Builders and repairers of machine tools need a feed-axis motor that bolts in place of any motor with the same standard flange. It is a brushed permanent-magnet DC servo motor with a tachogenerator and a pulse encoder. It starts, stops and reverses all day among coolant mist and chips, and no cooling air is supplied.

Dealers stock it and repair shops look after it. Brushes must therefore come out with the motor on its machine and its housing closed, and both bearings must be replaceable with common workshop tools.

The maker builds small electric motors. Its lathes cannot take work as long as this motor's shaft, and its pressure die castings must stay below about 10 mm in section.

| Target or limit | Value |
|---|---|
| Rated point, both directions | 1.03 kW: 4.9 N·m at 2,000 rpm |
| Supply from external drive | 176 V DC, 7.1 A; limited to 30 A |
| Peak torque | 15 N·m |
| Shock torque on shaft | 20 N·m |
| Belt pull, middle of shaft end | 500 N |
| Room temperature | up to 40 °C |
| Protection | IP54 |
| Length with shaft end | 450 mm at most |
| Height, without cable gland | 125 mm at most |
| Width over connectors | 155 mm at most |
| Mass | 17 kg at most |
| Flange, DIN 42948 | spigot 95 j6 × 3 mm; four 9 mm holes on 115 mm |
| Shaft end, DIN 748 | 19 k6 × 40 mm, plain |
| Speed signal | 20 V per 1,000 rpm |
| Position signal | 2,500 lines, 5 V |
| Connections | M20 × 1.5 entry for a supply gland; 17-pin signal socket, shell 20 |
| Volume | 3,000 a year |

## Design

**What the duty asks**

At 2,000 rpm, 4.9 N·m is 1,026 W. The supply gives 176 × 7.1 = 1,250 W, so about 220 W must leave through the housing and the flange. With no cooling air, heat sets the insulation and the seals. Three more cases remain: 500 N of belt pull 20 mm in front of the flange, 20 N·m of shock, and 30 A through the brushes.

**A two-pole field in a square frame**

The first option is arc magnets round the rotor. Ferrite of 0.43 T keeps about 0.36 T when warm, and 0.32 T across a 0.7 mm gap. Under a 132° pole on a 70 × 154 mm rotor that gives 4.0 mWb, or 4.5 N·m at 7.1 A, which is too little. A core 19 mm longer would recover it within the length limit, but would use well over 1 kg of the mass margin.

I use flat ferrite blocks against the four inner walls of a 108 mm square stator instead. Eight blocks of 62 × 6.5 × 77 mm form four rows, and two rows feed each iron shoe. Their area is 2 × 62 × 154 = 19,100 mm² per pole, against 12,400 mm² of pole face, so the shoe concentrates the flux. I estimate 4.5 mWb warm.

Yoke and shoes are one 1.5 mm punching in DC01. A 1.6 mm web holds each shoe; it saturates and wastes about 1.6 × 154.5 mm × 2 T = 0.5 mWb. A slot in each shoe bars the armature's cross field.

Two poles need only two brushes, opposite each other. Their caps sit in two corners, inside the outline.

**Armature and voltage**

- **Winding:** 25 slots hold 1,000 conductors in two parallel paths. Torque is 1,000 × 0.0045 / 2π × 7.1 = 5.1 N·m, which leaves 0.2 N·m for friction.
- **Voltage:** the induced voltage is 1,000 × 0.0045 × 33.3 = 150 V. The 250 m of 0.85 mm wire has 1.9 Ω cold and 2.9 Ω at 165 °C, so it drops 21 V. With 2 V at the brushes the total is 173 V.
- **Core:** 308 sheets of 0.5 mm M400-50A. Half the flux passes each side of the shaft, through 9 × 154 mm of iron, at 1.6 T. The pack is skewed by one slot pitch.
- **Commutator:** 50 bars on 44 mm, so 25 bars share 176 V, about 7 V between neighbours.

**Brushes that come out from outside**

Each brush is 8 × 12.5 mm, so it carries about 7 A/cm² rated and 30 A/cm² at the drive's limit. It slides in a brass sleeve set in a bakelite bush. A screw cap with a hexagon and a slot closes the sleeve. The spring gives 4.3 N on a new brush and 2.3 N on one worn by 15 mm.

The brass insert in the cap clamps the contact disc, so no plastic carries contact pressure. Silicone vapour wears brushes in a closed motor, so rubber, grease, glue and sealant are all free of it.

**Shaft and bearings**

The 19 mm shaft end leads to a 6004 in front; a 6203 runs at the rear, 268 mm behind it. The belt puts 500 × 305 / 268 = 569 N on the front bearing, and the rotor's weight brings this to about 600 N. With a rating of about 9.4 kN, its basic life is some 32,000 h at 2,000 rpm. Bending at the circlip groove is 500 N × 31 mm on 19 mm diameter, or 23 MPa.

The front bearing is fixed: a steel cap draws its outer ring into the shield, and a circlip holds the inner ring. The rear bearing floats against a wave spring of 120 N. A shaft 40 K hotter than the frame grows 0.13 mm between bearings; the spring's gap allows 0.7 mm either way.

At 385 mm the shaft is too long for the lathes. It is cold formed in C45, with a straight knurl rolled under the core, and its seats are ground between centres. A separate ring, 24 mm across, forms the pulley's shoulder and the seal's track.

**Keeping the rotor central**

A stack of punchings has no accurate face for a bearing shield. A 6 mm S235 plate is therefore welded to each end. With the stator on a mandrel in its pole bore, both plates are faced and cut to a 106 mm square register. Four lips on each shield fit over it with 0.08 mm play, about 0.17 mm at 105 °C, small against the 0.7 mm air gap.

Four M5 tie rods clamp the motor. On the brush diagonal they stand 10° off the corner, because a hole in the corner would cut the web.

**Castings, and the 10 mm limit**

The front flange is 10.5 mm thick and the brush shield has heavy corner posts. Both shields are therefore gravity die cast in A356 and machined. The front shield has an eight-sided neck, which leaves room behind the flange for fixing bolts. Rear cover, terminal lid and encoder carrier are thinner, and are pressure die cast in A380.

Laminations are stamped: 3,000 motors take over 300,000 stator sheets a year. The 6,000 end plates are laser cut.

**Feedback in line, connectors at the sides**

A tacho and an encoder with their own shafts would need two couplings. At about 25 mm each, these would bring the length to 454 mm. I buy hollow-shaft units, and both sit directly on the 15 mm shaft tail. The tacho's field ring centres in the brush shield. Two spring legs keep the encoder from turning.

A signal socket on top would make the motor 55.5 + 71.6 = 127 mm high, so it goes on one side, opposite the terminal box.

**Leads and sealing**

Two 1.5 mm² leads run from the terminal studs through grommets to clips on the brush sleeves. The signal leads take a separate path, in a slack loop under the encoder, so the cover can be drawn off before they are unplugged.

A lip seal closes the shaft. Foam under lid and cover is squeezed from 1.5 to 1 mm against metal stops.

**Assembly and service**

1. Weld and machine the stator; bond in the magnets.
2. Fit brush holders and terminals to the brush shield; screw the rods into it through the stator.
3. Build, wind, impregnate, skim and balance the armature; add bearings and front shield.
4. Guide the rotor in, tighten the nuts, and magnetise.
5. Fit brushes, tacho, encoder, cover and lid.

For new bearings, brushes, encoder and tacho come out first, and the rotor then follows with the front shield. A neck on the shoulder ring takes a puller, so ring, circlip and front bearing come off in turn.

**Check against the brief**

| Target | Verdict |
|---|---|
| 4.9 N·m, 2,000 rpm, 176 V, 7.1 A | Not yet shown: 173 V and 5.1 N·m rest on estimated flux, to be measured on a warm stator; both directions alike, as the brushes stand on the pole axis |
| 15 N·m peak at 30 A | Missed by estimate: saturated iron leaves 3.1 mWb, so 14.8 N·m less 0.2 of friction; before the test, core and stator must grow about 22 mm, with 9 turns per coil instead of 10 to stay within 176 V; the motor then comes to 426 mm and about 16.5 kg |
| 20 N·m shock | Met: 15 MPa in the 19 mm shaft, limit about 200; about 42 N on each knurl crest, or 7 MPa; 135 N on each front lip, which friction carries from 0.6 kN per rod |
| 500 N belt pull | Shaft met: 92 MPa with a notch factor of 4, limit about 250. Bearing 32,000 h basic; grease life at 105 °C still to be worked out |
| 40 °C room | To be tested inside a guard; estimate without one 105 °C housing, 165 °C winding, class H limit 180 °C |
| IP54 | To be tested |
| Length, height, width | Met: 404, 111 and 138 mm, limits 450, 125 and 155 |
| Mass | Estimated 15 kg; to be weighed |
| Flange, shaft end, signals, connections | Met as drawn: 95 × 3 mm, 9 mm on 115 mm; 19 × 40 mm; 20 V, 2,500 lines; M20 × 1.5, 17 pins |
| Brush service | Met: 14.8 mm across corners, the brush passes the 15 mm thread core |
| Bearing service with common tools | To be tested: a puller has only a 0.8 mm ledge on the shoulder ring, and a 3.3 mm gap between commutator bars and rear bearing; if it slips, both must grow |
| 3,000 a year, shop limits | Met: pressure die castings up to about 8 mm; shaft formed and ground |

**Narrow points**

- The winding has only about 15 K in hand and no temperature sensor. The brief limits only the peak, so the buyer must confirm that the drive also limits current over time, or a sensor is needed.
- Only 3 V remain at the rated point, so weak magnets would cost torque and a hot winding would cost speed. If either shows, the core must grow and the turns be reset.
- The supply entry faces down. It is delivered with a flush plug, and a fitted gland adds to the height.
- One brush cap faces down and outward, so the machine must leave room there to draw the brush 41 mm; the buyer has yet to confirm it.

**Still open**

- At 105 °C the housing burns a hand that touches it. The yellow triangle on the stator is therefore the hot-surface sign, and the instructions allow the motor to run only behind a guard on the machine, opened only once the motor has cooled. Whoever fits the motor provides this guard, because its shape follows the machine; the model leaves it out. The buyer must first agree. Before release the motor must pass the heat test inside a sheet-metal guard 50 mm away, with vents below and above, as it may cost some of the winding's 15 K. The instructions then give that gap and those vents as the least allowed.

design.py (build123d, millimetres) builds the pieces and their assembly, and ends with product, the parts list, where each made piece names the folder of its shop programs. Its other words: bodies: what moves as one, the first standing still; joins: how the copies of a body hold; joints: a tree, each at 0 in the pose drawn; flexible: thin and springy; followers: pushed along until they touch; springs: their two ends; cables: drawn only; order: each copy with the way it comes from, and how far; show: about six seconds of the product at work; stands: false if it is held, hung or bolted down; mounted: what a wall, door or bench holds; part_of: the larger machine; in_place: wound, tied or threaded where it sits; yearly: how many are made in a year; spec: the ratings, loads, sizes and flows of such a product; drives: what moves each axis. Part 1 of 3:

FILE: design.py
"""1.03 kW, 176 V, 7.1 A, 2000 rpm, 4.9 N m, IP54. Pieces on the motor's axis are built along their z
with x to the motor's far side and y up; names that end in _X are distances behind the flange face."""
import functools
import math

from build123d import *


# ---- Throughout
STOCK, SKIM = 1, 0.6  # left for machining on gravity and on pressure die castings
CAST_R, PARTING_STEP = 1.5, 0.3
DRAFT_OUT, DRAFT_IN, DRAFT_SHORT = 0.7, 1.3, 3
LEAD_IN = 0.5
PRESS, RING_PRESS, BUSH_PRESS = 0.08, 0.03, 0.06  # over the crests of the core's knurl, in the shoulder ring, in the commutator's bush
SLIP, BEARING_FIT = 0.08, 0.01  # at pilots; at bearings and the tacho's field ring
CORNER_R = 12
GASKET_SHEET, GASKET_T = 1, 0.8  # rubber under the socket, as cut and as squeezed
FOAM_SHEET, FOAM_T = 1.5, 1  # closed-cell foam under lid and cover, squeezed to a metal stop
PITCH = {3: 0.5, 4: 0.7, 5: 0.8, 6: 1, 16: 1, 20: 1.5}
CLEAR = {3: 3.4, 4: 4.5, 5: 5.5}
WASHER = (4.3, 9, 0.8)  # ISO 7089: bore, outside, thickness
SERRATED = {4: (4.3, 8, 0.5), 5: (5.3, 10, 0.6)}  # DIN 6798 A; drawn pressed flat and without teeth
SHIM, SPRING_WASHER = (4.2, 8, FOAM_T), (4.3, 9, 0.5)  # DIN 988 and DIN 7603 A, DIN 137
NUT = {4: (7, 3.2), 5: (8, 4.7)}  # ISO 4032: across flats, height
QUARTERS = (0, 90, 180, 270)
DIAGONALS = (45, 135, 225, 315)

# ---- Stator: two poles on the brush diagonal, each shoe fed by two rows of flat ferrite blocks
STATOR, STACK_X, SHEET_T, SHEETS = 108, 66.5, 1.5, 103
STACK_L = SHEETS * SHEET_T  # welded to within 0.3, with a thinner sheet where the coil's gauge asks for one
RATING_SCREWS_AFTER, ENCODER_SCREWS_AFTER = (56, 99), (63, 92)  # laminations in front of the plates' screws
NOTCH_W, NOTCH_DEPTH = 2.2, 7.5  # two notched laminations make a screw's pilot hole
SEAM_W, SEAM_DEPTH = 1.6, 0.4
END_PLATE, END_PLATE_R, END_PLATE_T, END_PLATE_RIM = 106, 11, 6, 2  # the register is cut from the pole bore; the rim behind it takes the weld
YOKE_IN, YOKE_STEP, GUSSET, WEB, PUNCH_R = 44, 1, 33, 1.6, 0.8
MAGNET_W, MAGNET_T, MAGNET_L, BOND = 62, 6.5, 77, 0.15
MAGNET_END, SHOE_NOSE, SHOE_TIP_ANGLE = 27, 2, 69
SHOE_BACK = YOKE_IN - MAGNET_T - 2 * BOND
BARRIER_W, BARRIER_BRIDGE = 6, 1.5  # a slot in each shoe bars the armature's cross field
ROD_D, ROD_HOLE, ROD_SINK, ROD_CIRCLE, ROD_ANGLES = 5, 5.3, 0.4, 119, (45, 125, 225, 305)
ROD_L, ROD_THREAD, ROD_GRIP = 191, 16, 10
FRONT_SEAT_X, REAR_SEAT_X = STACK_X - END_PLATE_T, STACK_X + STACK_L + END_PLATE_T
LIP_W, LIP_H = 74, 3.5  # four lips on each shield centre it on the stator's end plate

# ---- Front shield; flange to DIN 42948: spigot 95 j6, four holes on 115
FLANGE, FLANGE_T, FLANGE_CLIP_D = 103, 10.5, 135
SPIGOT_D, SPIGOT_H, BOLT_CIRCLE, BOLT_HOLE = 95, 3, 115, 9
RECESS_D, RECESS_Z, FLOOR_Z = 87, 6.5, 10
HUB_D, HUB_Z, HUB_HOLE = 37, 2, 24.6
FACE_RIB_W, FACE_RIBS, HUB_LUG_ANGLE, HUB_LUG_R, HUB_LUG_W = 3.6, 8, 135, 22, 9
CAP_CIRCLE, CAP_BOSS_D, CAP_BOSS_Z, CAP_SINK_D, CAP_SEAT_Z, CAP_SCREW_L = 53, 14, 3.5, 10, 6.3, 25
EJECTOR_D, EJECTOR_R, EJECTOR_H = 6, 32, 0.3
FRONT_PLATE, PLATE_Z, PLATE_PARTING_Z = 110, 53, 57.5
NECK_FRONT, NECK_REAR, NECK_WALL, NECK_FILLET = 46.5, 51, 3.2, 1.5  # the slanted flats, from the axis
NECK_RIB_W, NECK_RIB_TOP, NECK_RIB_Z = 4, 54.4, 12
INNER_HUB_D, INNER_HUB_Z, INNER_BOSS_D, CLIP_ROOM_D, CLIP_ROOM_Z = 51, 25, 11, 36, 9
SHOULDER_D, SEAL_D, SEAL_W, SEAL_X = 24, 32, 4, 3.5
PULLER_NECK_D, PULLER_NECK_W = 22.4, 2  # on the shoulder ring, behind the seal's track

# ---- Bearings: bore, outside, width, outside of the inner ring
FRONT_BEARING, FRONT_BEARING_X = (20, 42, 12, 27), 11
REAR_BEARING = (17, 40, 12, 24.4)
CAP_X = FRONT_BEARING_X + FRONT_BEARING[2]
CAP_D, CAP_T, CAP_SPIGOT_H, CAP_BORE, CAP_RELIEF = 62, 5, 2.3, 26, 1
CLIP_T, CLIP_GROOVE_D, CLIP_GROOVE_W = 1.2, 19, 1.3  # DIN 471
WAVE_BORE, WAVE_GAP = 34, 1.5  # the gap takes up 0.7 either way in the stator's length

# ---- Brush shield, with z from its seat on the stator
BRUSH_SHIELD, SHIELD_L, SHIELD_BAND_Z, SHIELD_ROOM, SHIELD_WALL_Z = 111, 68, 3, 101, 64
REAR_FACE_X = REAR_SEAT_X + SHIELD_L
AXIS_HEIGHT = BRUSH_SHIELD / 2
POST_D = 12.4
BRUSH_Z, BRUSH_ANGLES, BRUSH_RECESS_D, BRUSH_SEAT_R = 38.5, (135, 315), 25, 59
BRUSH_BLOCK_FLANK, BRUSH_BLOCK_R = 23, 46
REAR_HUB_D, REAR_HUB_Z, REAR_BEARING_Z, SHAFT_HOLE = 50, 51, 52, 18
REAR_BEARING_X = REAR_SEAT_X + REAR_BEARING_Z
REGISTER_D, REGISTER_H, WALL_BOSS_D, WALL_BOSS_Z = 72, 2, 9, 60
BOX_L, BOX_H, BOX_AT, BOX_TOP, BOX_RIM = 64, 80, (33, -13), 60, 3.5
BOX_ROOT, BOX_DRAFT = BRUSH_SHIELD / 2 - CORNER_R - 0.5, 2
LID_SCREW_IN, LID_BOSS_D = 6.5, 11
LID_SCREWS = [(s * (LID_SCREW_IN - BOX_L / 2), s * (BOX_H / 2 - LID_SCREW_IN)) for s in (1, -1)]
WELL_Z, WELL_Y, WELL_FLOOR, WELL_WALL, WELL_CORNER = (20, 61), (-47, 11), 36, 3, (52, -37)
ENTRY_D, ENTRY_FACE_D, ENTRY_AT, ENTRY_FACE = 20, 30, (46.5, 36), 53.5  # for an M20 x 1.5 gland of 24 across flats
ENTRY_PAD, ENTRY_PAD_W = 55.2, 36
PLUG_L, PLUG_HEAD_D, PLUG_HEAD_H, PLUG_SINK_D = 6, 22, 2, 22.5
BOARD_AT, BOARD_L, BOARD_W, BOARD_H, BOARD_EAR_T, BOARD_PAD_H = (43, -15), 44, 14, 9, 4, 3
BOARD_SCREW_PITCH, STUD_PITCH, STUD_L, LUG_T, LUG_REACH = 36, 17, 8, 0.8, 13
BOARD_SCREWS = [(BOARD_AT[0], BOARD_AT[1] + s * BOARD_SCREW_PITCH / 2) for s in (1, -1)]
STUDS = [(BOARD_AT[0], BOARD_AT[1] + s * STUD_PITCH / 2) for s in (1, -1)]
GROMMETS, GROMMET_D, GROMMET_BORE = [(z - LUG_REACH, y) for z, y in STUDS], 9, 2.4  # the lug passes the hole, and the bore grips the lead
EARTH_AT, EARTH_PAD_H, PAD_SPOT_D = (55, -22), 5, 10
LID_T, LID_WALL, LID_R, LID_SINK_D, LID_SINK, LID_STOP_D = 5.5, 2.5, 2, 9.2, 3.7, 7

# ---- Armature: 25 slots skewed by one pitch, 50 coils of 10 turns
CORE_D, CORE_BORE, CORE_X, CORE_SHEET_T, CORE_SHEETS, AIR_GAP = 70, 22, STACK_X, 0.5, 308, 0.7
CORE_L = CORE_SHEETS * CORE_SHEET_T
SLOTS, TOOTH_W, SLOT_ROOT, SLOT_TOP, SLOT_NECK, SLOT_MOUTH, SLOT_R = 25, 2.5, 20, 33.5, 34.2, 2, 0.4  # the yoke under the slots keeps the flux out of the solid shaft
SKEW = 360 / SLOTS
LINER_PLAY, LINER_T, SEPARATOR_R = 0.08, 0.2, 28.2  # 20 wires of 0.92 over the enamel lie on each side of the separator
STAR_T, SPIDER_L, SPIDER_BORE, SPIDER_D, SPIDER_TAPER = 2, 26.5, 22.2, 26.2, 0.3
HEAD_FROM, HEAD_R, HEAD_L, HEAD_NOSE_R, HEAD_CONE_L, BAND_W, BAND_T = STAR_T + LINER_T, 33.3, 25, 24.5, 11, 10, 1
PUTTY_T, PUTTY_ARC = 3.5, 90
COMMUTATOR_D, COMMUTATOR_L, COMMUTATOR_BORE, COMMUTATOR_HUB_D = 44, 28, 20, 33
BARS, MICA_W, UNDERCUT, RISER_D, RISER_L = 50, 0.7, 1, 50, 4
COMMUTATOR_X = CORE_X + CORE_L + HEAD_FROM + HEAD_L

# ---- Brush gear, with distances from the motor's axis but for the cap
BRUSH_W, BRUSH_T, BRUSH_L, BRUSH_EDGE, BRUSH_PIP, BRUSH_PLAY = 12.5, 8, 25, 0.6, 3, 0.1  # IEC 60136; 7 A/cm2 rated, 30 at the peak
SLEEVE_D, SLEEVE_FROM, SLEEVE_TO, SLEEVE_FLOOR, CAP_THREAD = 18, 24, 63, 55.5, 16
SLEEVE_GROOVE_D, SLEEVE_GROOVE_W, SLEEVE_GROOVES = 16.8, 3, (30, 44)  # for the lead's clip, and to hold the bush
SLEEVE_FLAT, SLEEVE_FLAT_TO = 7.3, 54.5  # faces the front; it sets the guide square in the mould, and keys the bush
BUSH_D, BUSH_COLLAR_D, BUSH_FROM, BUSH_PLAY, BUSH_POCKET_D, BUSH_POCKET_FLOOR = 22, 24.4, 40, 0.25, 3.2, 9.3
LOCK_SCREW_R, LOCK_SCREW_L, LOCK_SCREW_GAP, LOCK_SPOT_D = 51, 8, 0.3, 6.5  # the head seats on the shield, and the tip stays off the pocket's floor
LOCK_SEAT_Z = BRUSH_Z - BUSH_POCKET_FLOOR - LOCK_SCREW_GAP - LOCK_SCREW_L
TAG_T, TAG_MOUTH, TAG_BARREL_D, TAG_BARREL_L = 0.6, 15, 3.6, 7
TAG_R, TAG_BARREL_AT = SLEEVE_GROOVES[0] + SLEEVE_GROOVE_W / 2, (SLEEVE_GROOVE_D + TAG_BARREL_D) / 2
DISC_D, DISC_T, CAP_SEAL_BORE, CAP_SEAL_SHEET, CAP_SEAL_T = 14.6, 0.76, 16.4, 1.5, 1.2
BRUSH_CAP_D, BRUSH_CAP_T, BRUSH_CAP_AF, BRUSH_CAP_HEX_H, BRUSH_CAP_SLOT = 21, 2.6, 14, 4, (1.8, 1.6)
INSERT_NOSE_L, INSERT_BOSS_D, INSERT_BOSS_H, INSERT_NECK_D, INSERT_NECK_W = 2, 9, 3, 7.5, 1.1
SPRING_D, SPRING_WIRE, SPRING_COILS, SPRING_FREE = 7, 0.5, 15, 44
SPRING_FROM = COMMUTATOR_D / 2 + BRUSH_L - BRUSH_PIP
SPRING_L = SLEEVE_FLOOR - SPRING_FROM

# ---- Feedback, with z from the brush shield's rear face; tacho and encoder both sit on the shaft's ground tail
TAIL_D, TAIL_L, TAIL_FLAT, TAIL_FLAT_Z = 15, 50, 0.5, (17, 32)
TACHO_D, TACHO_L, TACHO_BORE, TACHO_ROTOR_D, TACHO_Z = 60, 18, 41, 40, 1
TACHO_SCREWS, TACHO_SCREW_L = [(0, 26), (0, -26)], 25
SET_HUB_D, SET_HUB_L, SET_SCREW_L = 25, 6, 5  # the hubs by which both are set on the flat
CARRIER_D, CARRIER_H, CARRIER_TOP, CARRIER_HOLE, EAR_D, EAR_T = 77.4, 18, 4.5, 61, 9.4, 4
CARRIER_SCREWS = [(sx * 20, sy * 39) for sx in (1, -1) for sy in (1, -1)]
ENCODER_D, ENCODER_L, ENCODER_Z, ENCODER_SHAFT_D, ENCODER_SHAFT_L = 58, 34, 31, 19, 21
LEG_W, LEG_T, LEG_R, LEG_SCREW_R, LEG_ANGLES = 10, 0.5, 30.3, 34, (90, 270)  # the encoder's stator coupling
TACHO_PLUG, TACHO_PLUG_AT, ENCODER_PLUG, ENCODER_PLUG_Z = (4, 6), (28, 21.5), (5, 12), 26  # along and across the axis; radius and height
PLUG_NOSE, PLUG_BACK, PLUG_KEY, LOOP_R = 5, 4, 0.8, 41.5

# ---- Shaft; end to DIN 748, 19 k6 x 40, with a DIN 332 centre hole M6
SHAFT_END_D, SHAFT_END_L, SHAFT_CHAMFER, COLLAR_D = 19, 40, 0.7, 23.8
CENTRE_THREAD, CENTRE_SINK, TAIL_CENTRE = 6, 9.6, (2.5, 5, 5.3)  # the tail's centre hole: drill, depth and countersink
CORE_PILOT_D = 21.9  # leads the core onto its knurl
SHAFT_REAR_X = REAR_FACE_X + TAIL_L

# ---- Rear cover, with z from its gasket face
COVER_FLANGE, COVER_FLANGE_T, COVER, COVER_L, COVER_WALL, COVER_EDGE_R = 109, 4, 104, 68, 2.5, 2
COVER_CORNER_R, COVER_TAPER, SCALLOP_AT, SCALLOP_R, SCALLOP_TAPER = 11, 4, 48, 14.5, 3
COVER_X = REAR_FACE_X + FOAM_T
COVER_ENTRY_Z, COVER_ENTRY_FACE, COVER_ENTRY_PAD = 50, 45.8, 40.3
SOCKET_Z, SOCKET_FACE, SOCKET_PAD_W, SOCKET_HOLE = 40, 51.5, 42, 29  # on the far side
SOCKET_FLANGE, SOCKET_FLANGE_T, SOCKET_PITCH = 38.1, 2.3, 29.4  # MIL-DTL-5015, shell 20
SOCKET_D, SOCKET_L, SOCKET_BACK_D, SOCKET_BACK_L = 31.75, 17, 28.4, 10
SOCKET_GASKET, SOCKET_CORNER_R, PIN_L = 39, 3, 12
SOCKET_SCREWS = [(sx * SOCKET_PITCH / 2, sy * SOCKET_PITCH / 2) for sx in (1, -1) for sy in (1, -1)]

# ---- Plates to DIN 825, and labels
PLATE_T, PLATE_R, PLATE_HOLE, PLATE_SCREW_D, PLATE_SCREW_L = 0.61, 0.5, 3.2, 2.9, 6.5
PLATE_SLOT_L = 4.6  # under the heads, for the scatter of the laminations' pitch
RATING_PLATE, RATING_Y, RATING_ROWS = (74, 37), 13, (13.5, -13.5)
ENCODER_PLATE, ENCODER_PLATE_Y = (52, 9), -13.5
PLATES_X = STACK_X + sum(RATING_SCREWS_AFTER) * SHEET_T / 2
RATING_HOLES = [(STACK_X + n * SHEET_T - PLATES_X, y) for n in RATING_SCREWS_AFTER for y in RATING_ROWS]
ENCODER_PLATE_HOLES = [(STACK_X + n * SHEET_T - PLATES_X, 0) for n in ENCODER_SCREWS_AFTER]
FILM_T, TRIANGLE_SIDE, TRIANGLE_R, TRIANGLE_AT, DOT_D, DOT_AT = 0.2, 30, 1, (117, 2), 19, (15, 2.5)

# ---- Threads: depth of the thread, and of the drill
ROD_TAP, LID_TAP, COVER_TAP, LEG_TAP, CENTRE_TAP = (12, 15), (6, 7.2), (9, 11.5), (6.5, 8), (16, 20)

BASE = (Align.CENTER, Align.CENTER, Align.MIN)
TOP = (Align.CENTER, Align.CENTER, Align.MAX)


def polar(radius, angle):
    return radius * math.cos(math.radians(angle)), radius * math.sin(math.radians(angle))


def lean(length, angle):
    return length * math.tan(math.radians(angle))


RODS = [polar(ROD_CIRCLE / 2, a) for a in ROD_ANGLES]
COVER_SCREWS = [polar(ROD_CIRCLE / 2, a) for a in DIAGONALS]
CAP_SCREWS = [polar(CAP_CIRCLE / 2, a) for a in QUARTERS]
BOLTS = [polar(BOLT_CIRCLE / 2, a) for a in DIAGONALS]
LEG_SCREWS = [polar(LEG_SCREW_R, a) for a in LEG_ANGLES]


def level(z):
    return Plane.XY.offset(z)


def radial(angle, radius=0, z=0):
    """A plane that looks outward from the axis, with its x along the axis."""
    return Plane((*polar(radius, angle), z), x_dir=(0, 0, 1), z_dir=(*polar(1, angle), 0))


def meridian(angle):
    """A plane through the axis: x outward, y along the axis."""
    return Plane((0, 0, 0), x_dir=(*polar(1, angle), 0), z_dir=(*polar(1, angle - 90), 0))


def outline(points, plane=Plane.XZ):
    """A face through (x, y) or (x, y, corner radius) points."""
    with BuildSketch(plane) as sketch:
        Polygon(*[p[:2] for p in points], align=None)
        for p in points:
            if len(p) == 3:
                fillet(sketch.vertices().sort_by_distance((*p[:2], 0))[0], p[2])
    return sketch.sketch


def widest_face(part, plane):
    return part.faces().filter_by(plane).filter_by(lambda face: abs(plane.to_local_coords(face.center()).Z) < 0.01).sort_by(SortBy.AREA)[-1]


@functools.cache
def tapped(size, thread, depth, sink=0):
    """The room of a tapped hole that runs down from z = 0, with its drill's point."""
    core = (size - PITCH[size]) / 2
    mouth = [(sink / 2, 0), (size / 2, (size - sink) / 2)] if sink else [(size / 2, 0)]
    with BuildPart() as hole:
        revolve(outline([(0, 0), *mouth, (size / 2, -thread), (core, -thread), (core, -depth), (0, -depth - lean(core, 31))]), Axis.Z)
    return hole.part


def rod_hole(depth):
    """A clearance hole that runs down from z = 0, with a lead-in for the rod."""
    r = CLEAR[ROD_D] / 2
    with BuildPart() as hole:
        revolve(outline([(0, 0), (r + ROD_SINK, 0), (r, -ROD_SINK), (r, -depth), (0, -depth)]), Axis.Z)
    return hole.part


def lip_relief(side):
    """What is milled away between a shield's lips, from its seat at z = 0 toward the stator."""
    size = END_PLATE + SLIP
    with BuildPart() as relief:
        with BuildSketch():
            Rectangle(size, size)
            with GridLocations(LIP_W + 30, LIP_W + 30, 2, 2):
                Rectangle(30, 30)
        extrude(amount=side * LIP_H)
        with BuildSketch(level(side * LIP_H)):
            Rectangle(size + 2 * LEAD_IN, size + 2 * LEAD_IN)
        with BuildSketch(level(side * (LIP_H - LEAD_IN))):
            Rectangle(size, size)
        loft()
    return relief.part


# ======== Front shield
def neck_octagon(z, grow=0):
    """The inside of the neck at z."""
    flat = FLANGE / 2 - NECK_WALL - lean(PLATE_Z - z, DRAFT_IN) + grow
    slant = NECK_FRONT + (NECK_REAR - NECK_FRONT) * (z - FLANGE_T) / (PLATE_Z - FLANGE_T) - NECK_WALL + grow
    with BuildSketch(level(z)) as sketch:
        Rectangle(2 * flat, 2 * flat)
        Rectangle(2 * slant, 2 * slant, rotation=45, mode=Mode.INTERSECT)
        fillet(sketch.vertices(), 6)
    return sketch.sketch


@functools.cache
def front_shield_casting():
    seat, spigot, bore = FRONT_SEAT_X + STOCK, SPIGOT_D / 2 + STOCK, FRONT_BEARING[1] / 2 - STOCK
    with BuildPart() as casting:
        with BuildSketch(level(-STOCK)):
            Rectangle(FLANGE, FLANGE)
            Circle(FLANGE_CLIP_D / 2, mode=Mode.INTERSECT)
        extrude(amount=PLATE_Z + STOCK)
        for z, step in ((PLATE_Z, PARTING_STEP), (PLATE_PARTING_Z, 0)):
            with BuildSketch(level(z)):
                RectangleRounded(FRONT_PLATE - 2 * step, FRONT_PLATE - 2 * step, CORNER_R - step)
            extrude(amount=FRONT_SEAT_X + LIP_H - z)
        # corner pockets, which leave the eight-sided neck and room for bolts and nuts
        far = FLANGE_CLIP_D / 2 + 10
        pocket = [(NECK_FRONT, FLANGE_T, NECK_FILLET), (far, FLANGE_T - lean(far - NECK_FRONT, DRAFT_IN)), (far, PLATE_Z), (NECK_REAR, PLATE_Z, NECK_FILLET)]
        for angle in DIAGONALS:
            extrude(outline(pocket, meridian(angle)), amount=FLANGE / 2, both=True, mode=Mode.SUBTRACT)
        for angle in QUARTERS:
            start = DOT_AT[0] + DOT_D / 2 if angle == 90 else NECK_RIB_Z  # the top rib ends at the red dot
            rib = [(FLANGE / 2, start), (NECK_RIB_TOP, PLATE_Z), (FLANGE / 2, PLATE_Z)]
            extrude(outline(rib, meridian(angle)), amount=NECK_RIB_W / 2, both=True)
        # hollow neck and bearing hub
        with BuildPart(mode=Mode.SUBTRACT) as neck:
            loft([neck_octagon(FLOOR_Z), neck_octagon(seat)])
            fillet(neck.edges().group_by(Axis.Z)[0], CAST_R)
        with BuildSketch(level(FRONT_SEAT_X + LIP_H)):
            RectangleRounded(END_PLATE - 2 * STOCK, END_PLATE - 2 * STOCK, END_PLATE_R)
        extrude(amount=STOCK - LIP_H, taper=DRAFT_SHORT, mode=Mode.SUBTRACT)
        with BuildSketch(level(FLOOR_Z)):
            Circle(INNER_HUB_D / 2)
        extrude(amount=INNER_HUB_Z + STOCK - FLOOR_Z, taper=DRAFT_SHORT)
        with BuildSketch(level(FLOOR_Z)):
            with Locations(*CAP_SCREWS):
                Circle(INNER_BOSS_D / 2)
        extrude(amount=INNER_HUB_Z + STOCK - FLOOR_Z, taper=DRAFT_SHORT)
        fillet(widest_face(casting, level(FLOOR_Z)).inner_wires().edges(), CAST_R)
        # spigot, and the recess with its hub, ribs, lug, bosses and ejector marks
        face = -SPIGOT_H - STOCK
        revolve(outline([(0, -STOCK), (0, face), (spigot, face), (spigot + 0.2, -STOCK)]), Axis.Z)
        revolve(outline([(0, face), (RECESS_D / 2, face), (RECESS_D / 2 - lean(RECESS_Z - face, DRAFT_SHORT), RECESS_Z, 1),
                         (HUB_D / 2 + 0.4, RECESS_Z, 1), (HUB_D / 2, HUB_Z, 0.8), (0, HUB_Z)]), Axis.Z, mode=Mode.SUBTRACT)
        with BuildSketch(level(RECESS_Z)):
            with PolarLocations((RECESS_D + HUB_D) / 4, FACE_RIBS, 180 / FACE_RIBS):
                Rectangle((RECESS_D - HUB_D) / 2 + 3, FACE_RIB_W)
        extrude(amount=HUB_Z - RECESS_Z, taper=8)
        with BuildSketch(level(RECESS_Z)):
            with PolarLocations(HUB_LUG_R, 1, HUB_LUG_ANGLE):
                RectangleRounded(6, HUB_LUG_W, 1.5, align=(Align.MAX, Align.CENTER))
        extrude(amount=CAP_BOSS_Z - RECESS_Z, taper=8)
        with BuildSketch(level(RECESS_Z)):
            with PolarLocations(HUB_D / 2 + 1, 4):
                Rectangle(5, FACE_RIB_W)
        extrude(amount=CAP_BOSS_Z + 0.5 - RECESS_Z, taper=8)
        with BuildSketch(level(RECESS_Z)):
            with Locations(*CAP_SCREWS):
                Circle(CAP_BOSS_D / 2)
        extrude(amount=CAP_BOSS_Z - RECESS_Z, taper=8)
        with BuildSketch(level(RECESS_Z)):
            with PolarLocations(EJECTOR_R, 4, 45):
                Circle(EJECTOR_D / 2)
        extrude(amount=EJECTOR_H, mode=Mode.SUBTRACT)
        top = INNER_HUB_Z + STOCK
        revolve(outline([(0, top), (bore, top), (bore - lean(top - FRONT_BEARING_X, DRAFT_SHORT), FRONT_BEARING_X + STOCK), (CLIP_ROOM_D / 2 - STOCK, FRONT_BEARING_X + STOCK),
                         (CLIP_ROOM_D / 2 - STOCK - 0.2, CLIP_ROOM_Z + STOCK), (HUB_HOLE / 2, CLIP_ROOM_Z + STOCK), (HUB_HOLE / 2 - 0.3, HUB_Z + 4), (0, HUB_Z + 4)]),
                Axis.Z, mode=Mode.SUBTRACT)
    return casting.part


# The turned faces, as (radius, z)
SPIGOT_PROFILE = [(RECESS_D / 2 - 1, -SPIGOT_H), (SPIGOT_D / 2 - LEAD_IN, -SPIGOT_H), (SPIGOT_D / 2, LEAD_IN - SPIGOT_H), (SPIGOT_D / 2, 0), (FLANGE_CLIP_D / 2 + 1, 0)]
FRONT_BORE_R = (FRONT_BEARING[1] + BEARING_FIT) / 2
FRONT_BORE_PROFILE = [(FRONT_BORE_R + LEAD_IN, INNER_HUB_Z), (FRONT_BORE_R, INNER_HUB_Z - LEAD_IN), (FRONT_BORE_R, FRONT_BEARING_X), (CLIP_ROOM_D / 2, FRONT_BEARING_X), (CLIP_ROOM_D / 2, CLIP_ROOM_Z)]
SEAL_SEAT_PROFILE = [(SEAL_D / 2 + LEAD_IN, CLIP_ROOM_Z), (SEAL_D / 2, CLIP_ROOM_Z - 1), (SEAL_D / 2, SEAL_X), (HUB_HOLE / 2, SEAL_X), (HUB_HOLE / 2, HUB_Z - 1)]
HUB_FACE_R = (CAP_CIRCLE + INNER_BOSS_D) / 2 + 0.5


def make_front_shield():
    with BuildPart() as shield:
        add(front_shield_casting())
        revolve(outline([*SPIGOT_PROFILE, (SPIGOT_PROFILE[-1][0], -SPIGOT_H - 2 * STOCK), (SPIGOT_PROFILE[0][0], -SPIGOT_H - 2 * STOCK)]), Axis.Z, mode=Mode.SUBTRACT)
        revolve(outline([(0, INNER_HUB_Z + 2 * STOCK), (HUB_FACE_R, INNER_HUB_Z + 2 * STOCK), (HUB_FACE_R, INNER_HUB_Z), *FRONT_BORE_PROFILE, *SEAL_SEAT_PROFILE, (0, HUB_Z - 1)]),
                Axis.Z, mode=Mode.SUBTRACT)
        with Locations((0, 0, FRONT_SEAT_X)):
            add(lip_relief(1), mode=Mode.SUBTRACT)
        with Locations(*BOLTS):
            Cylinder(BOLT_HOLE / 2, FLANGE_T + 1, align=BASE, mode=Mode.SUBTRACT)
        with Locations(*CAP_SCREWS):
            Cylinder(CLEAR[4] / 2, INNER_HUB_Z, align=BASE, mode=Mode.SUBTRACT)
            Cylinder(CAP_SINK_D / 2, CAP_SEAT_Z, align=BASE, mode=Mode.SUBTRACT)
        with Locations(*[(*p, FRONT_SEAT_X) for p in RODS]):
            add(rod_hole(FRONT_SEAT_X - PLATE_Z), mode=Mode.SUBTRACT)
    return shield.part


CAP_PROFILE = [(FRONT_BEARING[1] / 2 - 0.05 - LEAD_IN, 0), (FRONT_BEARING[1] / 2 - 0.05, LEAD_IN), (FRONT_BEARING[1] / 2 - 0.05, CAP_SPIGOT_H),
               (CAP_D / 2 - LEAD_IN, CAP_SPIGOT_H), (CAP_D / 2, CAP_SPIGOT_H + LEAD_IN), (CAP_D / 2, CAP_SPIGOT_H + CAP_T)]
CAP_BORE_PROFILE = [(CLIP_ROOM_D / 2, 0), (CLIP_ROOM_D / 2, CAP_RELIEF), (CAP_BORE / 2, CAP_RELIEF), (CAP_BORE / 2, CAP_SPIGOT_H + CAP_T)]


def make_bearing_cap():
    """Drawn onto the front bearing's outer ring by the four screws in the recess."""
    with BuildPart() as cap:
        revolve(outline(CAP_PROFILE + CAP_BORE_PROFILE[::-1]), Axis.Z)
        with Locations(*CAP_SCREWS):
            Hole(4 / 2)
    return cap.part


# ======== Stator
def stator_outline():
    half = STATOR / 2
    side = [(half, half, CORNER_R), (SEAM_W / 2, half), (0, half - SEAM_DEPTH), (-SEAM_W / 2, half), (-half, half, CORNER_R)]
    return side + [(-x, -y, *r) for x, y, *r in side]


def stator_windows():
    """Each window takes one magnet row of each pole, and the neutral room between them."""
    web, step = WEB / math.sqrt(2), YOKE_IN - YOKE_STEP
    half = [(GUSSET, step, 3), (MAGNET_END + YOKE_STEP, step), (MAGNET_END, YOKE_IN), (web - YOKE_IN, YOKE_IN, PUNCH_R), (web - SHOE_BACK, SHOE_BACK, PUNCH_R),
            (MAGNET_END, SHOE_BACK, PUNCH_R), (MAGNET_END, SHOE_BACK - SHOE_NOSE, PUNCH_R), polar(CORE_D / 2, SHOE_TIP_ANGLE)]
    window = half + [(y, x, *r) for x, y, *r in half[::-1]]
    return window, [(-x, -y, *r) for x, y, *r in window]


def plate_notch(y):
    return [(-STATOR / 2 - 1, y - NOTCH_W / 2), (NOTCH_DEPTH - STATOR / 2, y - NOTCH_W / 2, PUNCH_R), (NOTCH_DEPTH - STATOR / 2, y + NOTCH_W / 2, PUNCH_R), (-STATOR / 2 - 1, y + NOTCH_W / 2)]


RATING_NOTCHES, ENCODER_NOTCHES = [plate_notch(RATING_Y + y) for y in RATING_ROWS], [plate_notch(ENCODER_PLATE_Y)]
BARRIER_FROM, BARRIER_TO = CORE_D / 2 + AIR_GAP + BARRIER_BRIDGE + BARRIER_W / 2, (SHOE_BACK - BARRIER_BRIDGE - BARRIER_W / 2) * math.sqrt(2)


def stator_sheet(notches=()):
    with BuildPart() as sheet:
        extrude(outline(stator_outline(), Plane.XY), amount=SHEET_T)
        for opening in (*stator_windows(), *notches):
            extrude(outline(opening, Plane.XY), amount=SHEET_T, mode=Mode.SUBTRACT)
        with BuildSketch():
            with PolarLocations((BARRIER_FROM + BARRIER_TO) / 2, 2, BRUSH_ANGLES[0]):
                SlotCenterToCenter(BARRIER_TO - BARRIER_FROM, BARRIER_W)
        extrude(amount=SHEET_T, mode=Mode.SUBTRACT)
        Hole(CORE_D / 2 + AIR_GAP)
        with Locations(*RODS):
            Hole(ROD_HOLE / 2)
    return sheet.part


def make_stator_lamination():
    return stator_sheet()


def make_rating_plate_lamination():
    return stator_sheet(RATING_NOTCHES)


def make_encoder_plate_lamination():
    return stator_sheet(ENCODER_NOTCHES)


def end_plate_window():
    half = [(YOKE_IN, GUSSET, 3), (GUSSET, YOKE_IN, 3), (-YOKE_IN, YOKE_IN, 3)]
    return half + [(-x, -y, r) for x, y, r in half]


def make_stator_end_plate():
    """Welded to the stack's rear end; face, register and holes are then cut with the stator on a mandrel in its pole bore."""
    with BuildPart() as plate:
        with BuildSketch():
            RectangleRounded(STATOR, STATOR, CORNER_R)
        extrude(amount=END_PLATE_RIM)
        with BuildSketch():
            RectangleRounded(END_PLATE, END_PLATE, END_PLATE_R)
        extrude(amount=END_PLATE_T)
        extrude(outline(end_plate_window(), Plane.XY), amount=END_PLATE_T, mode=Mode.SUBTRACT)
        with Locations(*[(*p, END_PLATE_T) for p in RODS]):
            add(rod_hole(END_PLATE_T), mode=Mode.SUBTRACT)
    return plate.part


def make_front_end_plate():
    """The same blank, cut from its other side."""
    with BuildPart() as plate:
        add(mirror(make_stator_end_plate(), Plane.XY, mode=Mode.PRIVATE))
    return plate.part


def make_magnet():
    with BuildPart() as magnet:
        Box(MAGNET_T, MAGNET_W, MAGNET_L, align=BASE)
    return magnet.part


def make_tie_rod():
    with BuildPart() as rod:
        Cylinder(ROD_D / 2, ROD_L, align=BASE)
        chamfer(rod.edges().filter_by(GeomType.CIRCLE), LEAD_IN)
    return rod.part


def name_plate(size, holes):
    with BuildPart() as plate:
        with BuildSketch():
            RectangleRounded(*size, PLATE_R)
            with Locations(*holes):
                SlotOverall(PLATE_SLOT_L, PLATE_HOLE, mode=Mode.SUBTRACT)
        extrude(amount=PLATE_T)
    return plate.part


def make_rating_plate():
    return name_plate(RATING_PLATE, RATING_HOLES)


def make_encoder_plate():
    return name_plate(ENCODER_PLATE, ENCODER_PLATE_HOLES)


TRIANGLE = [(*polar(TRIANGLE_SIDE / math.sqrt(3), a), TRIANGLE_R) for a in (90, 210, 330)]


def make_warning_label():
    with BuildPart() as label:
        extrude(outline(TRIANGLE, Plane.XY), amount=FILM_T)
    return label.part


def make_red_dot():
    with BuildPart() as dot:
        Cylinder(DOT_D / 2, FILM_T, align=BASE)
    return dot.part


# ======== Rotor but for the shaft end
SEAT_R = ((SHAFT_END_D + BEARING_FIT) / 2, (FRONT_BEARING[0] + BEARING_FIT) / 2, (CORE_BORE + PRESS) / 2, (COMMUTATOR_BORE + BUSH_PRESS) / 2, (REAR_BEARING[0] + BEARING_FIT) / 2, (TAIL_D - BEARING_FIT) / 2)
SHAFT_FRONT = [(SEAT_R[0] - SHAFT_CHAMFER, -SHAFT_END_L), (SEAT_R[0], SHAFT_CHAMFER - SHAFT_END_L), (SEAT_R[0], 0), (SEAT_R[1] - 0.2, 0), (SEAT_R[1], 0.7), (SEAT_R[1], CAP_X), (COLLAR_D / 2, CAP_X)]
SHAFT_REAR = [(COLLAR_D / 2, CORE_X - SPIDER_L), (SEAT_R[2], CORE_X - SPIDER_L), (SEAT_R[2], CORE_X + CORE_L),
              (CORE_PILOT_D / 2, CORE_X + CORE_L + 1), (CORE_PILOT_D / 2, COMMUTATOR_X - 1), (CORE_PILOT_D / 2 - 0.3, COMMUTATOR_X),
              (SEAT_R[3], COMMUTATOR_X), (SEAT_R[3], REAR_BEARING_X - 1), (SEAT_R[3] - 0.3, REAR_BEARING_X),
              (SEAT_R[4], REAR_BEARING_X), (SEAT_R[4], REAR_FACE_X + TACHO_Z - 1), (SEAT_R[4] - 0.3, REAR_FACE_X + TACHO_Z),
              (SEAT_R[5], REAR_FACE_X + TACHO_Z), (SEAT_R[5], SHAFT_REAR_X - LEAD_IN), (SEAT_R[5] - LEAD_IN, SHAFT_REAR_X)]


def make_shaft():
    """Longer than the lathe, so it is cold formed, and every seat is ground between its centres"""
    with BuildPart() as shaft:
        revolve(outline([(0, -SHAFT_END_L), *SHAFT_FRONT, *SHAFT_REAR, (0, SHAFT_REAR_X)]), Axis.Z)  # the straight knurl under the core, of pitch 1.6, is drawn plain over its crests
        with BuildSketch(level(FRONT_BEARING_X - CLIP_GROOVE_W)):
            Circle(COLLAR_D / 2)
            Circle(CLIP_GROOVE_D / 2, mode=Mode.SUBTRACT)
        extrude(amount=CLIP_GROOVE_W, mode=Mode.SUBTRACT)
        with Locations((TAIL_D / 2 - TAIL_FLAT, 0, REAR_FACE_X + TAIL_FLAT_Z[0])):
            Box(2, TAIL_D, TAIL_FLAT_Z[1] - TAIL_FLAT_Z[0], align=(Align.MIN, Align.CENTER, Align.MIN), mode=Mode.SUBTRACT)
        with Locations(Plane((0, 0, -SHAFT_END_L), z_dir=(0, 0, -1))):
            add(tapped(CENTRE_THREAD, *CENTRE_TAP, CENTRE_SINK), mode=Mode.SUBTRACT)
        with Locations((0, 0, SHAFT_REAR_X)):
            CounterSinkHole(TAIL_CENTRE[0] / 2, TAIL_CENTRE[2] / 2, TAIL_CENTRE[1], 90)
    return shaft.part


SHOULDER_L, SHOULDER_BORE = FRONT_BEARING_X - CLIP_T, 2 * SEAT_R[1] - RING_PRESS
SHOULDER_OUT = [(SHOULDER_D / 2 - LEAD_IN, 0), (SHOULDER_D / 2, LEAD_IN), (SHOULDER_D / 2, SHOULDER_L - PULLER_NECK_W)]
PULLER_NECK = [(PULLER_NECK_D / 2, SHOULDER_L - PULLER_NECK_W), (PULLER_NECK_D / 2, SHOULDER_L)]
SHOULDER_IN = [(SHOULDER_BORE / 2 + LEAD_IN, SHOULDER_L), (SHOULDER_BORE / 2, SHOULDER_L - LEAD_IN), (SHOULDER_BORE / 2, 0)]


def make_shoulder_ring():
    """Pressed on against the circlip: the shoulder for the pulley, and the track of the seal. A puller takes it by its neck when the bearing is changed."""
    with BuildPart() as shoulder:
        revolve(outline(SHOULDER_OUT + PULLER_NECK + SHOULDER_IN), Axis.Z)
    return shoulder.part


def slot_flank(radius, inset=0):
    """Half the width of a slot between parallel teeth."""
    return lean(radius, 180 / SLOTS) - (TOOTH_W / 2 + inset) / math.cos(math.pi / SLOTS)


def both_sides(half):
    return [(x, -y, *r) for x, y, *r in half] + half[::-1]


SLOT = both_sides([(SLOT_ROOT, slot_flank(SLOT_ROOT), SLOT_R), (SLOT_TOP, slot_flank(SLOT_TOP), SLOT_R), (SLOT_NECK, SLOT_MOUTH / 2), (CORE_D / 2 + 0.5, SLOT_MOUTH / 2)])


def make_armature_lamination():
    with BuildPart() as sheet:
        with BuildSketch():
            Circle(CORE_D / 2)
            Circle(CORE_BORE / 2, mode=Mode.SUBTRACT)
            with PolarLocations(0, SLOTS):
                add(outline(SLOT, Plane.XY), mode=Mode.SUBTRACT)
        extrude(amount=CORE_SHEET_T)
    return sheet.part


def skewed(points, beyond):
    """A bar of that section through the skewed slot, standing out at both ends of the core."""
    start = outline(points, level(-beyond)).face().rotate(Axis.Z, -SKEW * beyond / CORE_L)
    length = CORE_L + 2 * beyond
    return Solid.extrude_linear_with_rotation(start, (0, 0, -beyond), (0, 0, length), SKEW * length / CORE_L)


def coil_sides(inset):
    """The lower and the upper layer of a slot, with the separator between them."""
    apart = inset - LINER_PLAY - LINER_T / 2
    layers = ((SLOT_ROOT + inset + 0.1, SEPARATOR_R - apart), (SEPARATOR_R + apart, SLOT_TOP - inset))
    return [skewed(both_sides([(r, slot_flank(r, inset)) for r in layer]), HEAD_FROM + 1) for layer in layers]


def make_end_spider():
    """Covers the core's end and the shaft under a winding head."""
    collar, bore = SPIDER_D / 2, SPIDER_BORE / 2
    with BuildPart() as spider:
        revolve(outline([(bore + SPIDER_TAPER, 0), (CORE_D / 2 - 0.1, 0), (CORE_D / 2 - 0.1, STAR_T), (collar, STAR_T, 1.5), (collar - SPIDER_TAPER, SPIDER_L), (bore, SPIDER_L)]), Axis.Z)
        with BuildSketch():
            with PolarLocations(0, SLOTS):
                add(outline(SLOT, Plane.XY))
        extrude(amount=STAR_T, mode=Mode.SUBTRACT)
    return spider.part


def make_slot_insulation():
    """Liners with their cuffs on the spiders, separators and wedges, as the resin bonds them."""
    root, top, wedge = SLOT_ROOT + 0.2, SLOT_TOP - 0.15, CORE_D / 2 - 0.3
    liner = both_sides([(root, slot_flank(root, LINER_PLAY)), (top, slot_flank(top, LINER_PLAY)), (SLOT_NECK - 0.15, SLOT_MOUTH / 2 - LINER_PLAY), (wedge, SLOT_MOUTH / 2 - LINER_PLAY)])
    with BuildPart() as insulation:
        with BuildSketch(level(-HEAD_FROM), level(CORE_L + STAR_T)):
            Circle(CORE_D / 2 - 0.1)
            Circle(SLOT_ROOT - 1, mode=Mode.SUBTRACT)
        extrude(amount=LINER_T)
        with PolarLocations(0, SLOTS):
            add(skewed(liner, STAR_T + LINER_T / 2))
            add(coil_sides(LINER_PLAY + LINER_T), mode=Mode.SUBTRACT)
    return insulation.part


HEAD_IN = SPIDER_D / 2 + 0.1
HEAD_PROFILE = [(HEAD_IN + 2, 0), (HEAD_R, 0), (HEAD_R, HEAD_L - HEAD_CONE_L), (HEAD_NOSE_R, HEAD_L), (COMMUTATOR_D / 2 - 1, HEAD_L), (HEAD_IN, HEAD_L - 8, 3), (HEAD_IN, 2)]


def make_winding():
    with BuildPart() as winding:
        for start, way in ((-HEAD_FROM, -1), (CORE_L + HEAD_FROM, 1)):
            revolve(outline([(r, start + way * z, *corner) for r, z, *corner in HEAD_PROFILE]), Axis.Z)
        with PolarLocations(0, SLOTS):
            add(coil_sides(2 * LINER_PLAY + LINER_T))
    return winding.part


def make_balancing_putty():
    """Laid on the cone of each head; its mass and angle are set on the balancing machine."""
    def on_cone(part, lift=0):
        return HEAD_R + part * (HEAD_NOSE_R - HEAD_R), HEAD_L + (part - 1) * HEAD_CONE_L + lift

    with BuildPart() as putty:
        revolve(outline([on_cone(0.15), on_cone(0.2, PUTTY_T), on_cone(0.6, PUTTY_T), on_cone(0.85)]), Axis.Z, PUTTY_ARC)
    return putty.part


def ring(bore, outside, height):
    with BuildPart() as part:
        with BuildSketch():
            Circle(outside / 2)
            Circle(bore / 2, mode=Mode.SUBTRACT)
        extrude(amount=height)
    return part.part


def make_winding_band():
    return ring(2 * HEAD_R, 2 * (HEAD_R + BAND_T), BAND_W)


def make_commutator_bars():
    """Mica parts the bars down to the hub; only its undercut is drawn"""
    with BuildPart() as bars:
        add(ring(COMMUTATOR_HUB_D, COMMUTATOR_D, COMMUTATOR_L))
        add(ring(COMMUTATOR_HUB_D, RISER_D, RISER_L))
        with PolarLocations(COMMUTATOR_D / 2 - UNDERCUT, BARS, 180 / BARS):
            Box(RISER_D - COMMUTATOR_D, MICA_W, COMMUTATOR_L, align=(Align.MIN, Align.CENTER, Align.MIN), mode=Mode.SUBTRACT)
    return bars.part


def make_commutator_hub():
    """Lies between its shoulder and the rear bearing's inner ring."""
    with BuildPart() as hub:
        add(ring(COMMUTATOR_BORE, COMMUTATOR_HUB_D, COMMUTATOR_L + 1))
        add(ring(COMMUTATOR_BORE, COLLAR_D, REAR_BEARING_X - COMMUTATOR_X))
    return hub.part


def make_inner_ring(bearing):
    bore, _, width, land = bearing
    with BuildPart() as inner:
        add(ring(bore, land, width))
        with Locations((0, 0, width / 2 - 2)):
            add(ring(land - 2, land + 1, 4), mode=Mode.SUBTRACT)
    return inner.part


def make_outer_ring(bearing):
    _, outside, width, land = bearing
    seal, rim = land / 2 + 0.05, outside / 2 - 2.5
    with BuildPart() as outer:
        revolve(outline([(seal, 0.3), (rim, 0.3), (rim, 0), (outside / 2, 0), (outside / 2, width), (rim, width), (rim, width - 0.3), (seal, width - 0.3)]), Axis.Z)
        with Locations((0, 0, width / 2 - 1.98)):
            add(ring(land - 1.9, land + 1, 3.96))  # the row of balls in its track
    return outer.part


def make_circlip():
    groove = CLIP_GROOVE_D / 2
    with BuildPart() as clip:
        with BuildSketch():
            with Locations((0, -0.5)):
                Circle(groove + 2.1)
            with Locations((2.6, groove + 1.7), (-2.6, groove + 1.7)):
                Circle(2.1)
                Circle(1, mode=Mode.SUBTRACT)
            Circle(groove, mode=Mode.SUBTRACT)
            with Locations((0, groove + 2)):
                Rectangle(1.6, 8, mode=Mode.SUBTRACT)
        extrude(amount=CLIP_T)
    return clip.part


def make_wave_washer():
    """Its open ends spring outward, so it clings in the bore; drawn flat and a little into the bearing that it preloads."""
    return ring(WAVE_BORE, 2 * REAR_BORE_R, WAVE_GAP + 0.2)


def make_shaft_seal():
    shaft, outside = SHOULDER_D / 2, SEAL_D / 2
    with BuildPart() as seal:
        revolve(outline([(shaft + 0.5, 0), (outside, 0), (outside, SEAL_W), (outside - 0.8, SEAL_W), (outside - 0.8, 1.2), (shaft + 1.2, 1.2), (shaft + 0.8, SEAL_W - 0.4), (shaft, SEAL_W - 0.6), (shaft, SEAL_W - 1.2)]), Axis.Z)
    return seal.part


# ======== Brush shield with the terminal box
def box_plane(distance):
    """Looks out of the terminal box: x along the motor, y up."""
    return radial(180, distance)

@functools.cache
def brush_shield_room():
    """The inside, round rod posts, brush bosses, bearing hub and the terminal well."""
    wall = level(SHIELD_WALL_Z)
    with BuildPart() as room:
        with BuildSketch(level(-STOCK)) as mouth:
            RectangleRounded(SHIELD_ROOM, SHIELD_ROOM, CORNER_R - 4)
            for turn in (0, 180):
                with PolarLocations(0, 1, turn):
                    with Locations(Vector(RODS[0]) - (POST_D / 2, POST_D / 2)):
                        RectangleRounded(3 * POST_D, 3 * POST_D, POST_D / 2, align=Align.MIN, mode=Mode.SUBTRACT)
                    with Locations(RODS[1]):
                        Circle(POST_D / 2, mode=Mode.SUBTRACT)
            fillet([v for v in mouth.vertices() if max(abs(v.X), abs(v.Y)) > SHIELD_ROOM / 2 - 0.01 and min(abs(v.X), abs(v.Y)) < RODS[0][0]], CAST_R + 0.5)
        extrude(amount=SHIELD_WALL_Z + STOCK, taper=DRAFT_IN)
        flank, face, far = BRUSH_BLOCK_FLANK, BRUSH_BLOCK_R * math.sqrt(2) - BRUSH_BLOCK_FLANK, BRUSH_SHIELD / 2
        for s in (1, -1):
            block = outline([(-s * x, s * y, *r) for x, y, *r in ((far, far), (far, flank), (face, flank, 3), (flank, face, 3), (flank, far))], wall)
            extrude(block, amount=LOCK_SEAT_Z - STOCK - SHIELD_WALL_Z, taper=DRAFT_IN, mode=Mode.SUBTRACT)
        with BuildSketch(wall):
            with Locations((WELL_WALL + 1 - WELL_FLOOR, WELL_Y[1] + WELL_WALL + 1)):
                RectangleRounded(BOX_TOP - WELL_FLOOR + 6, BOX_H, 4, align=(Align.MAX, Align.MAX))
        extrude(amount=WELL_Z[0] - WELL_WALL - SHIELD_WALL_Z, taper=DRAFT_IN, mode=Mode.SUBTRACT)
        with BuildSketch(wall):
            Circle(REAR_HUB_D / 2)
        extrude(amount=REAR_HUB_Z - STOCK - SHIELD_WALL_Z, taper=DRAFT_SHORT, mode=Mode.SUBTRACT)
        with BuildSketch(wall):
            with Locations(*TACHO_SCREWS, *CARRIER_SCREWS):
                Circle(WALL_BOSS_D / 2)
        extrude(amount=WALL_BOSS_Z - SHIELD_WALL_Z, taper=DRAFT_SHORT, mode=Mode.SUBTRACT)
        fillet(widest_face(room, wall).inner_wires().edges(), CAST_R)
    return room.part


@functools.cache
def terminal_well():
    """The room under the lid, round the pads for the board and the earth screw."""
    (z0, z1), (y0, y1), (zc, yc), mouth = WELL_Z, WELL_Y, WELL_CORNER, BOX_TOP + STOCK
    with BuildPart() as well:
        with BuildSketch(box_plane(mouth)):
            with Locations(BOX_AT):
                RectangleRounded(BOX_L - 2 * BOX_RIM, BOX_H - 2 * BOX_RIM, 2)
        extrude(amount=BRUSH_SHIELD / 2 + 0.3 - mouth, taper=DRAFT_SHORT)
        extrude(outline([(z0, y0, 3), (zc, y0, 3), (zc, yc, 3), (z1, yc, 3), (z1, y1, 3), (z0, y1, 3)], box_plane(mouth)), amount=WELL_FLOOR - mouth, taper=2)
        with BuildSketch(box_plane(BRUSH_SHIELD / 2)):
            with Locations(BOX_AT), Locations(*LID_SCREWS):
                Circle(LID_BOSS_D / 2)
        extrude(amount=mouth - BRUSH_SHIELD / 2, taper=DRAFT_SHORT, mode=Mode.SUBTRACT)
        with BuildSketch(box_plane(WELL_FLOOR)):
            with Locations(*BOARD_SCREWS):
                Circle(WALL_BOSS_D / 2)
        extrude(amount=BOARD_PAD_H + STOCK, taper=DRAFT_SHORT, mode=Mode.SUBTRACT)
        with BuildSketch(box_plane(WELL_FLOOR)):
            with Locations((EARTH_AT[0] + WALL_BOSS_D / 2, EARTH_AT[1])):
                SlotCenterToCenter(WALL_BOSS_D, WALL_BOSS_D)
        extrude(amount=EARTH_PAD_H + STOCK, taper=DRAFT_SHORT, mode=Mode.SUBTRACT)
        fillet(widest_face(well, box_plane(WELL_FLOOR)).outer_wire().edges(), CAST_R)
    return well.part


@functools.cache
def brush_shield_casting():
    face, bore = SHIELD_L + STOCK, REAR_BEARING[1] / 2 - STOCK
    with BuildPart() as casting:
        for z, step in ((SHIELD_BAND_Z, 0), (face, PARTING_STEP)):
            with BuildSketch(level(-LIP_H)):
                RectangleRounded(BRUSH_SHIELD - 2 * step, BRUSH_SHIELD - 2 * step, CORNER_R - step)
            extrude(amount=z + LIP_H, taper=DRAFT_OUT)
        grow = 2 * lean(BOX_TOP - BOX_ROOT, BOX_DRAFT)
        with BuildSketch(box_plane(BOX_ROOT)):
            with Locations(BOX_AT):
                RectangleRounded(BOX_L + grow, BOX_H + grow, LID_R + grow / 2)
            with Locations((ENTRY_AT[1], -ENTRY_PAD)):  # pad for the gland
                RectangleRounded(ENTRY_PAD_W, 6, 1, align=(Align.CENTER, Align.MIN))
        extrude(amount=BOX_TOP + STOCK - BOX_ROOT, taper=BOX_DRAFT)
        with BuildSketch(level(-LIP_H)):
            RectangleRounded(END_PLATE - 2 * STOCK, END_PLATE - 2 * STOCK, END_PLATE_R)
        extrude(amount=LIP_H - STOCK, taper=DRAFT_SHORT, mode=Mode.SUBTRACT)
        add(brush_shield_room(), mode=Mode.SUBTRACT)
        add(terminal_well(), mode=Mode.SUBTRACT)
        revolve(outline([(TACHO_D / 2 - STOCK - 0.2, face), (TACHO_D / 2 - STOCK, face + REGISTER_H), (REGISTER_D / 2 + STOCK, face + REGISTER_H), (REGISTER_D / 2 + STOCK + 0.2, face)]), Axis.Z)
        floor = SHIELD_WALL_Z + WAVE_GAP - STOCK
        revolve(outline([(0, REAR_HUB_Z - STOCK), (bore, REAR_HUB_Z - STOCK), (bore - lean(floor - REAR_HUB_Z, DRAFT_SHORT), floor), (0, floor)]), Axis.Z, mode=Mode.SUBTRACT)
    return casting.part


REAR_BORE_R = (REAR_BEARING[1] + 2 * BEARING_FIT) / 2
REAR_BORE_PROFILE = [(REAR_BORE_R + LEAD_IN, REAR_HUB_Z), (REAR_BORE_R, REAR_HUB_Z + LEAD_IN), (REAR_BORE_R, SHIELD_WALL_Z + WAVE_GAP), (SHAFT_HOLE / 2, SHIELD_WALL_Z + WAVE_GAP), (SHAFT_HOLE / 2, SHIELD_L + 0.5)]
TACHO_SEAT_R = (TACHO_D + BEARING_FIT) / 2  # H7
REGISTER_IN = [(TACHO_SEAT_R + LEAD_IN, SHIELD_L + REGISTER_H), (TACHO_SEAT_R, SHIELD_L + REGISTER_H - LEAD_IN), (TACHO_SEAT_R, SHIELD_L), (SHAFT_HOLE / 2 - 1, SHIELD_L)]
REGISTER_OUT = [((REGISTER_D - SLIP) / 2 - LEAD_IN, SHIELD_L + REGISTER_H), ((REGISTER_D - SLIP) / 2, SHIELD_L + REGISTER_H - LEAD_IN), ((REGISTER_D - SLIP) / 2, SHIELD_L), (BRUSH_SHIELD * 0.68, SHIELD_L)]
LOCK_SCREWS = [polar(LOCK_SCREW_R, a) for a in BRUSH_ANGLES]


def make_brush_shield():
    above = SHIELD_L + REGISTER_H + 2 * STOCK
    with BuildPart() as shield:
        add(brush_shield_casting())
        add(lip_relief(-1), mode=Mode.SUBTRACT)
        # bearing seat, and the register for tacho and carrier
        revolve(outline([(0, REAR_HUB_Z - 2 * STOCK), (REAR_HUB_D / 2, REAR_HUB_Z - 2 * STOCK), (REAR_HUB_D / 2, REAR_HUB_Z), *REAR_BORE_PROFILE, (0, REAR_BORE_PROFILE[-1][1])]), Axis.Z, mode=Mode.SUBTRACT)
        revolve(outline([(0, SHIELD_L), *REGISTER_IN[-2::-1], *REGISTER_OUT, (REGISTER_OUT[-1][0], above), (0, above)]), Axis.Z, mode=Mode.SUBTRACT)
        with Locations(Plane((0, 0, 0), x_dir=(-1, 0, 0), z_dir=(0, 0, -1))), Locations(*[(-x, y) for x, y in RODS]):
            add(tapped(ROD_D, *ROD_TAP), mode=Mode.SUBTRACT)
        with Locations(level(SHIELD_L)):
            with Locations(*COVER_SCREWS):
                add(tapped(4, *COVER_TAP), mode=Mode.SUBTRACT)
            with Locations(*CARRIER_SCREWS):
                Cylinder(4 / 2, SHIELD_L - WALL_BOSS_Z, align=TOP, mode=Mode.SUBTRACT)
            with Locations(*TACHO_SCREWS):
                Cylinder(3 / 2, SHIELD_L - WALL_BOSS_Z, align=TOP, mode=Mode.SUBTRACT)
        with Locations(level(LOCK_SEAT_Z)), Locations(*LOCK_SCREWS):
            Cylinder(LOCK_SPOT_D / 2, 2 * STOCK, align=TOP, mode=Mode.SUBTRACT)
            Cylinder(3 / 2, BRUSH_Z - LOCK_SEAT_Z, align=BASE, mode=Mode.SUBTRACT)
        # brush holder seats in their recesses
        with Locations(*[radial(a, BRUSH_SEAT_R, BRUSH_Z) for a in BRUSH_ANGLES]):
            Cylinder(BRUSH_RECESS_D / 2, 20, align=BASE, mode=Mode.SUBTRACT)
            Cylinder(BUSH_D / 2, BRUSH_SEAT_R - BRUSH_BLOCK_R + 2, align=TOP, mode=Mode.SUBTRACT)
        # terminal box: rim, pads and holes, and the cable entry underneath
        with Locations(box_plane(BOX_TOP)), Locations(BOX_AT):
            Box(BOX_L + 4, BOX_H + 4, 2 * STOCK, align=BASE, mode=Mode.SUBTRACT)
            with Locations(*LID_SCREWS):
                add(tapped(4, *LID_TAP), mode=Mode.SUBTRACT)
        for places, height, size in ((BOARD_SCREWS, BOARD_PAD_H, 3), ([EARTH_AT], EARTH_PAD_H, 4)):
            with Locations(box_plane(WELL_FLOOR + height)), Locations(*places):
                Cylinder(PAD_SPOT_D / 2, 2 * STOCK, align=BASE, mode=Mode.SUBTRACT)
                Cylinder(size / 2, height + WELL_WALL + 2, align=TOP, mode=Mode.SUBTRACT)
        with Locations(box_plane(WELL_FLOOR)), Locations(*GROMMETS):
            Cylinder(GROMMET_D / 2, WELL_WALL + 1, align=TOP, mode=Mode.SUBTRACT)
        with Locations(radial(270, ENTRY_FACE, ENTRY_AT[1])), Locations((0, ENTRY_AT[0])):
            Cylinder(ENTRY_FACE_D / 2, 4, align=BASE, mode=Mode.SUBTRACT)
            Cylinder(ENTRY_D / 2, ENTRY_FACE + WELL_Y[0] + 2, align=TOP, mode=Mode.SUBTRACT)
    return shield.part


def make_terminal_lid():
    with BuildPart() as lid:
        with BuildSketch():
            RectangleRounded(BOX_L, BOX_H, LID_R)
        extrude(amount=LID_T, taper=2)
        fillet(lid.edges().group_by(Axis.Z)[-1], 0.8)
        with BuildSketch():
            RectangleRounded(BOX_L - 2 * BOX_RIM, BOX_H - 2 * BOX_RIM, 2)
        extrude(amount=LID_T - LID_WALL, taper=2 * DRAFT_SHORT, mode=Mode.SUBTRACT)
        with Locations(*LID_SCREWS):
            Cone(LID_BOSS_D / 2, LID_BOSS_D / 2 + 0.3, LID_T - LID_WALL, align=BASE)
        fillet(lid.edges().filter_by_position(Axis.Z, LID_T - LID_WALL - 0.01, LID_T - LID_WALL + 0.01), 0.8)
        with Locations(*LID_SCREWS):  # stops that seat on the box
            Cone(LID_STOP_D / 2 - 0.1, LID_STOP_D / 2, FOAM_T, align=TOP)
        with Locations(*[(*p, LID_T) for p in LID_SCREWS]):
            Cone(LID_SINK_D / 2 - 0.2, LID_SINK_D / 2, LID_SINK, align=TOP, mode=Mode.SUBTRACT)
            Hole(CLEAR[4] / 2)
    return lid.part


def lid_opening():
    x, y, corner = BOX_L / 2 - BOX_RIM, BOX_H / 2 - BOX_RIM, 2 * LID_SCREW_IN - BOX_RIM
    half = [(x, y, 2), (corner - x, y, 2), (corner - x, y - corner, 5), (-x, y - corner, 2)]
    return half + [(-u, -v, r) for u, v, r in half]
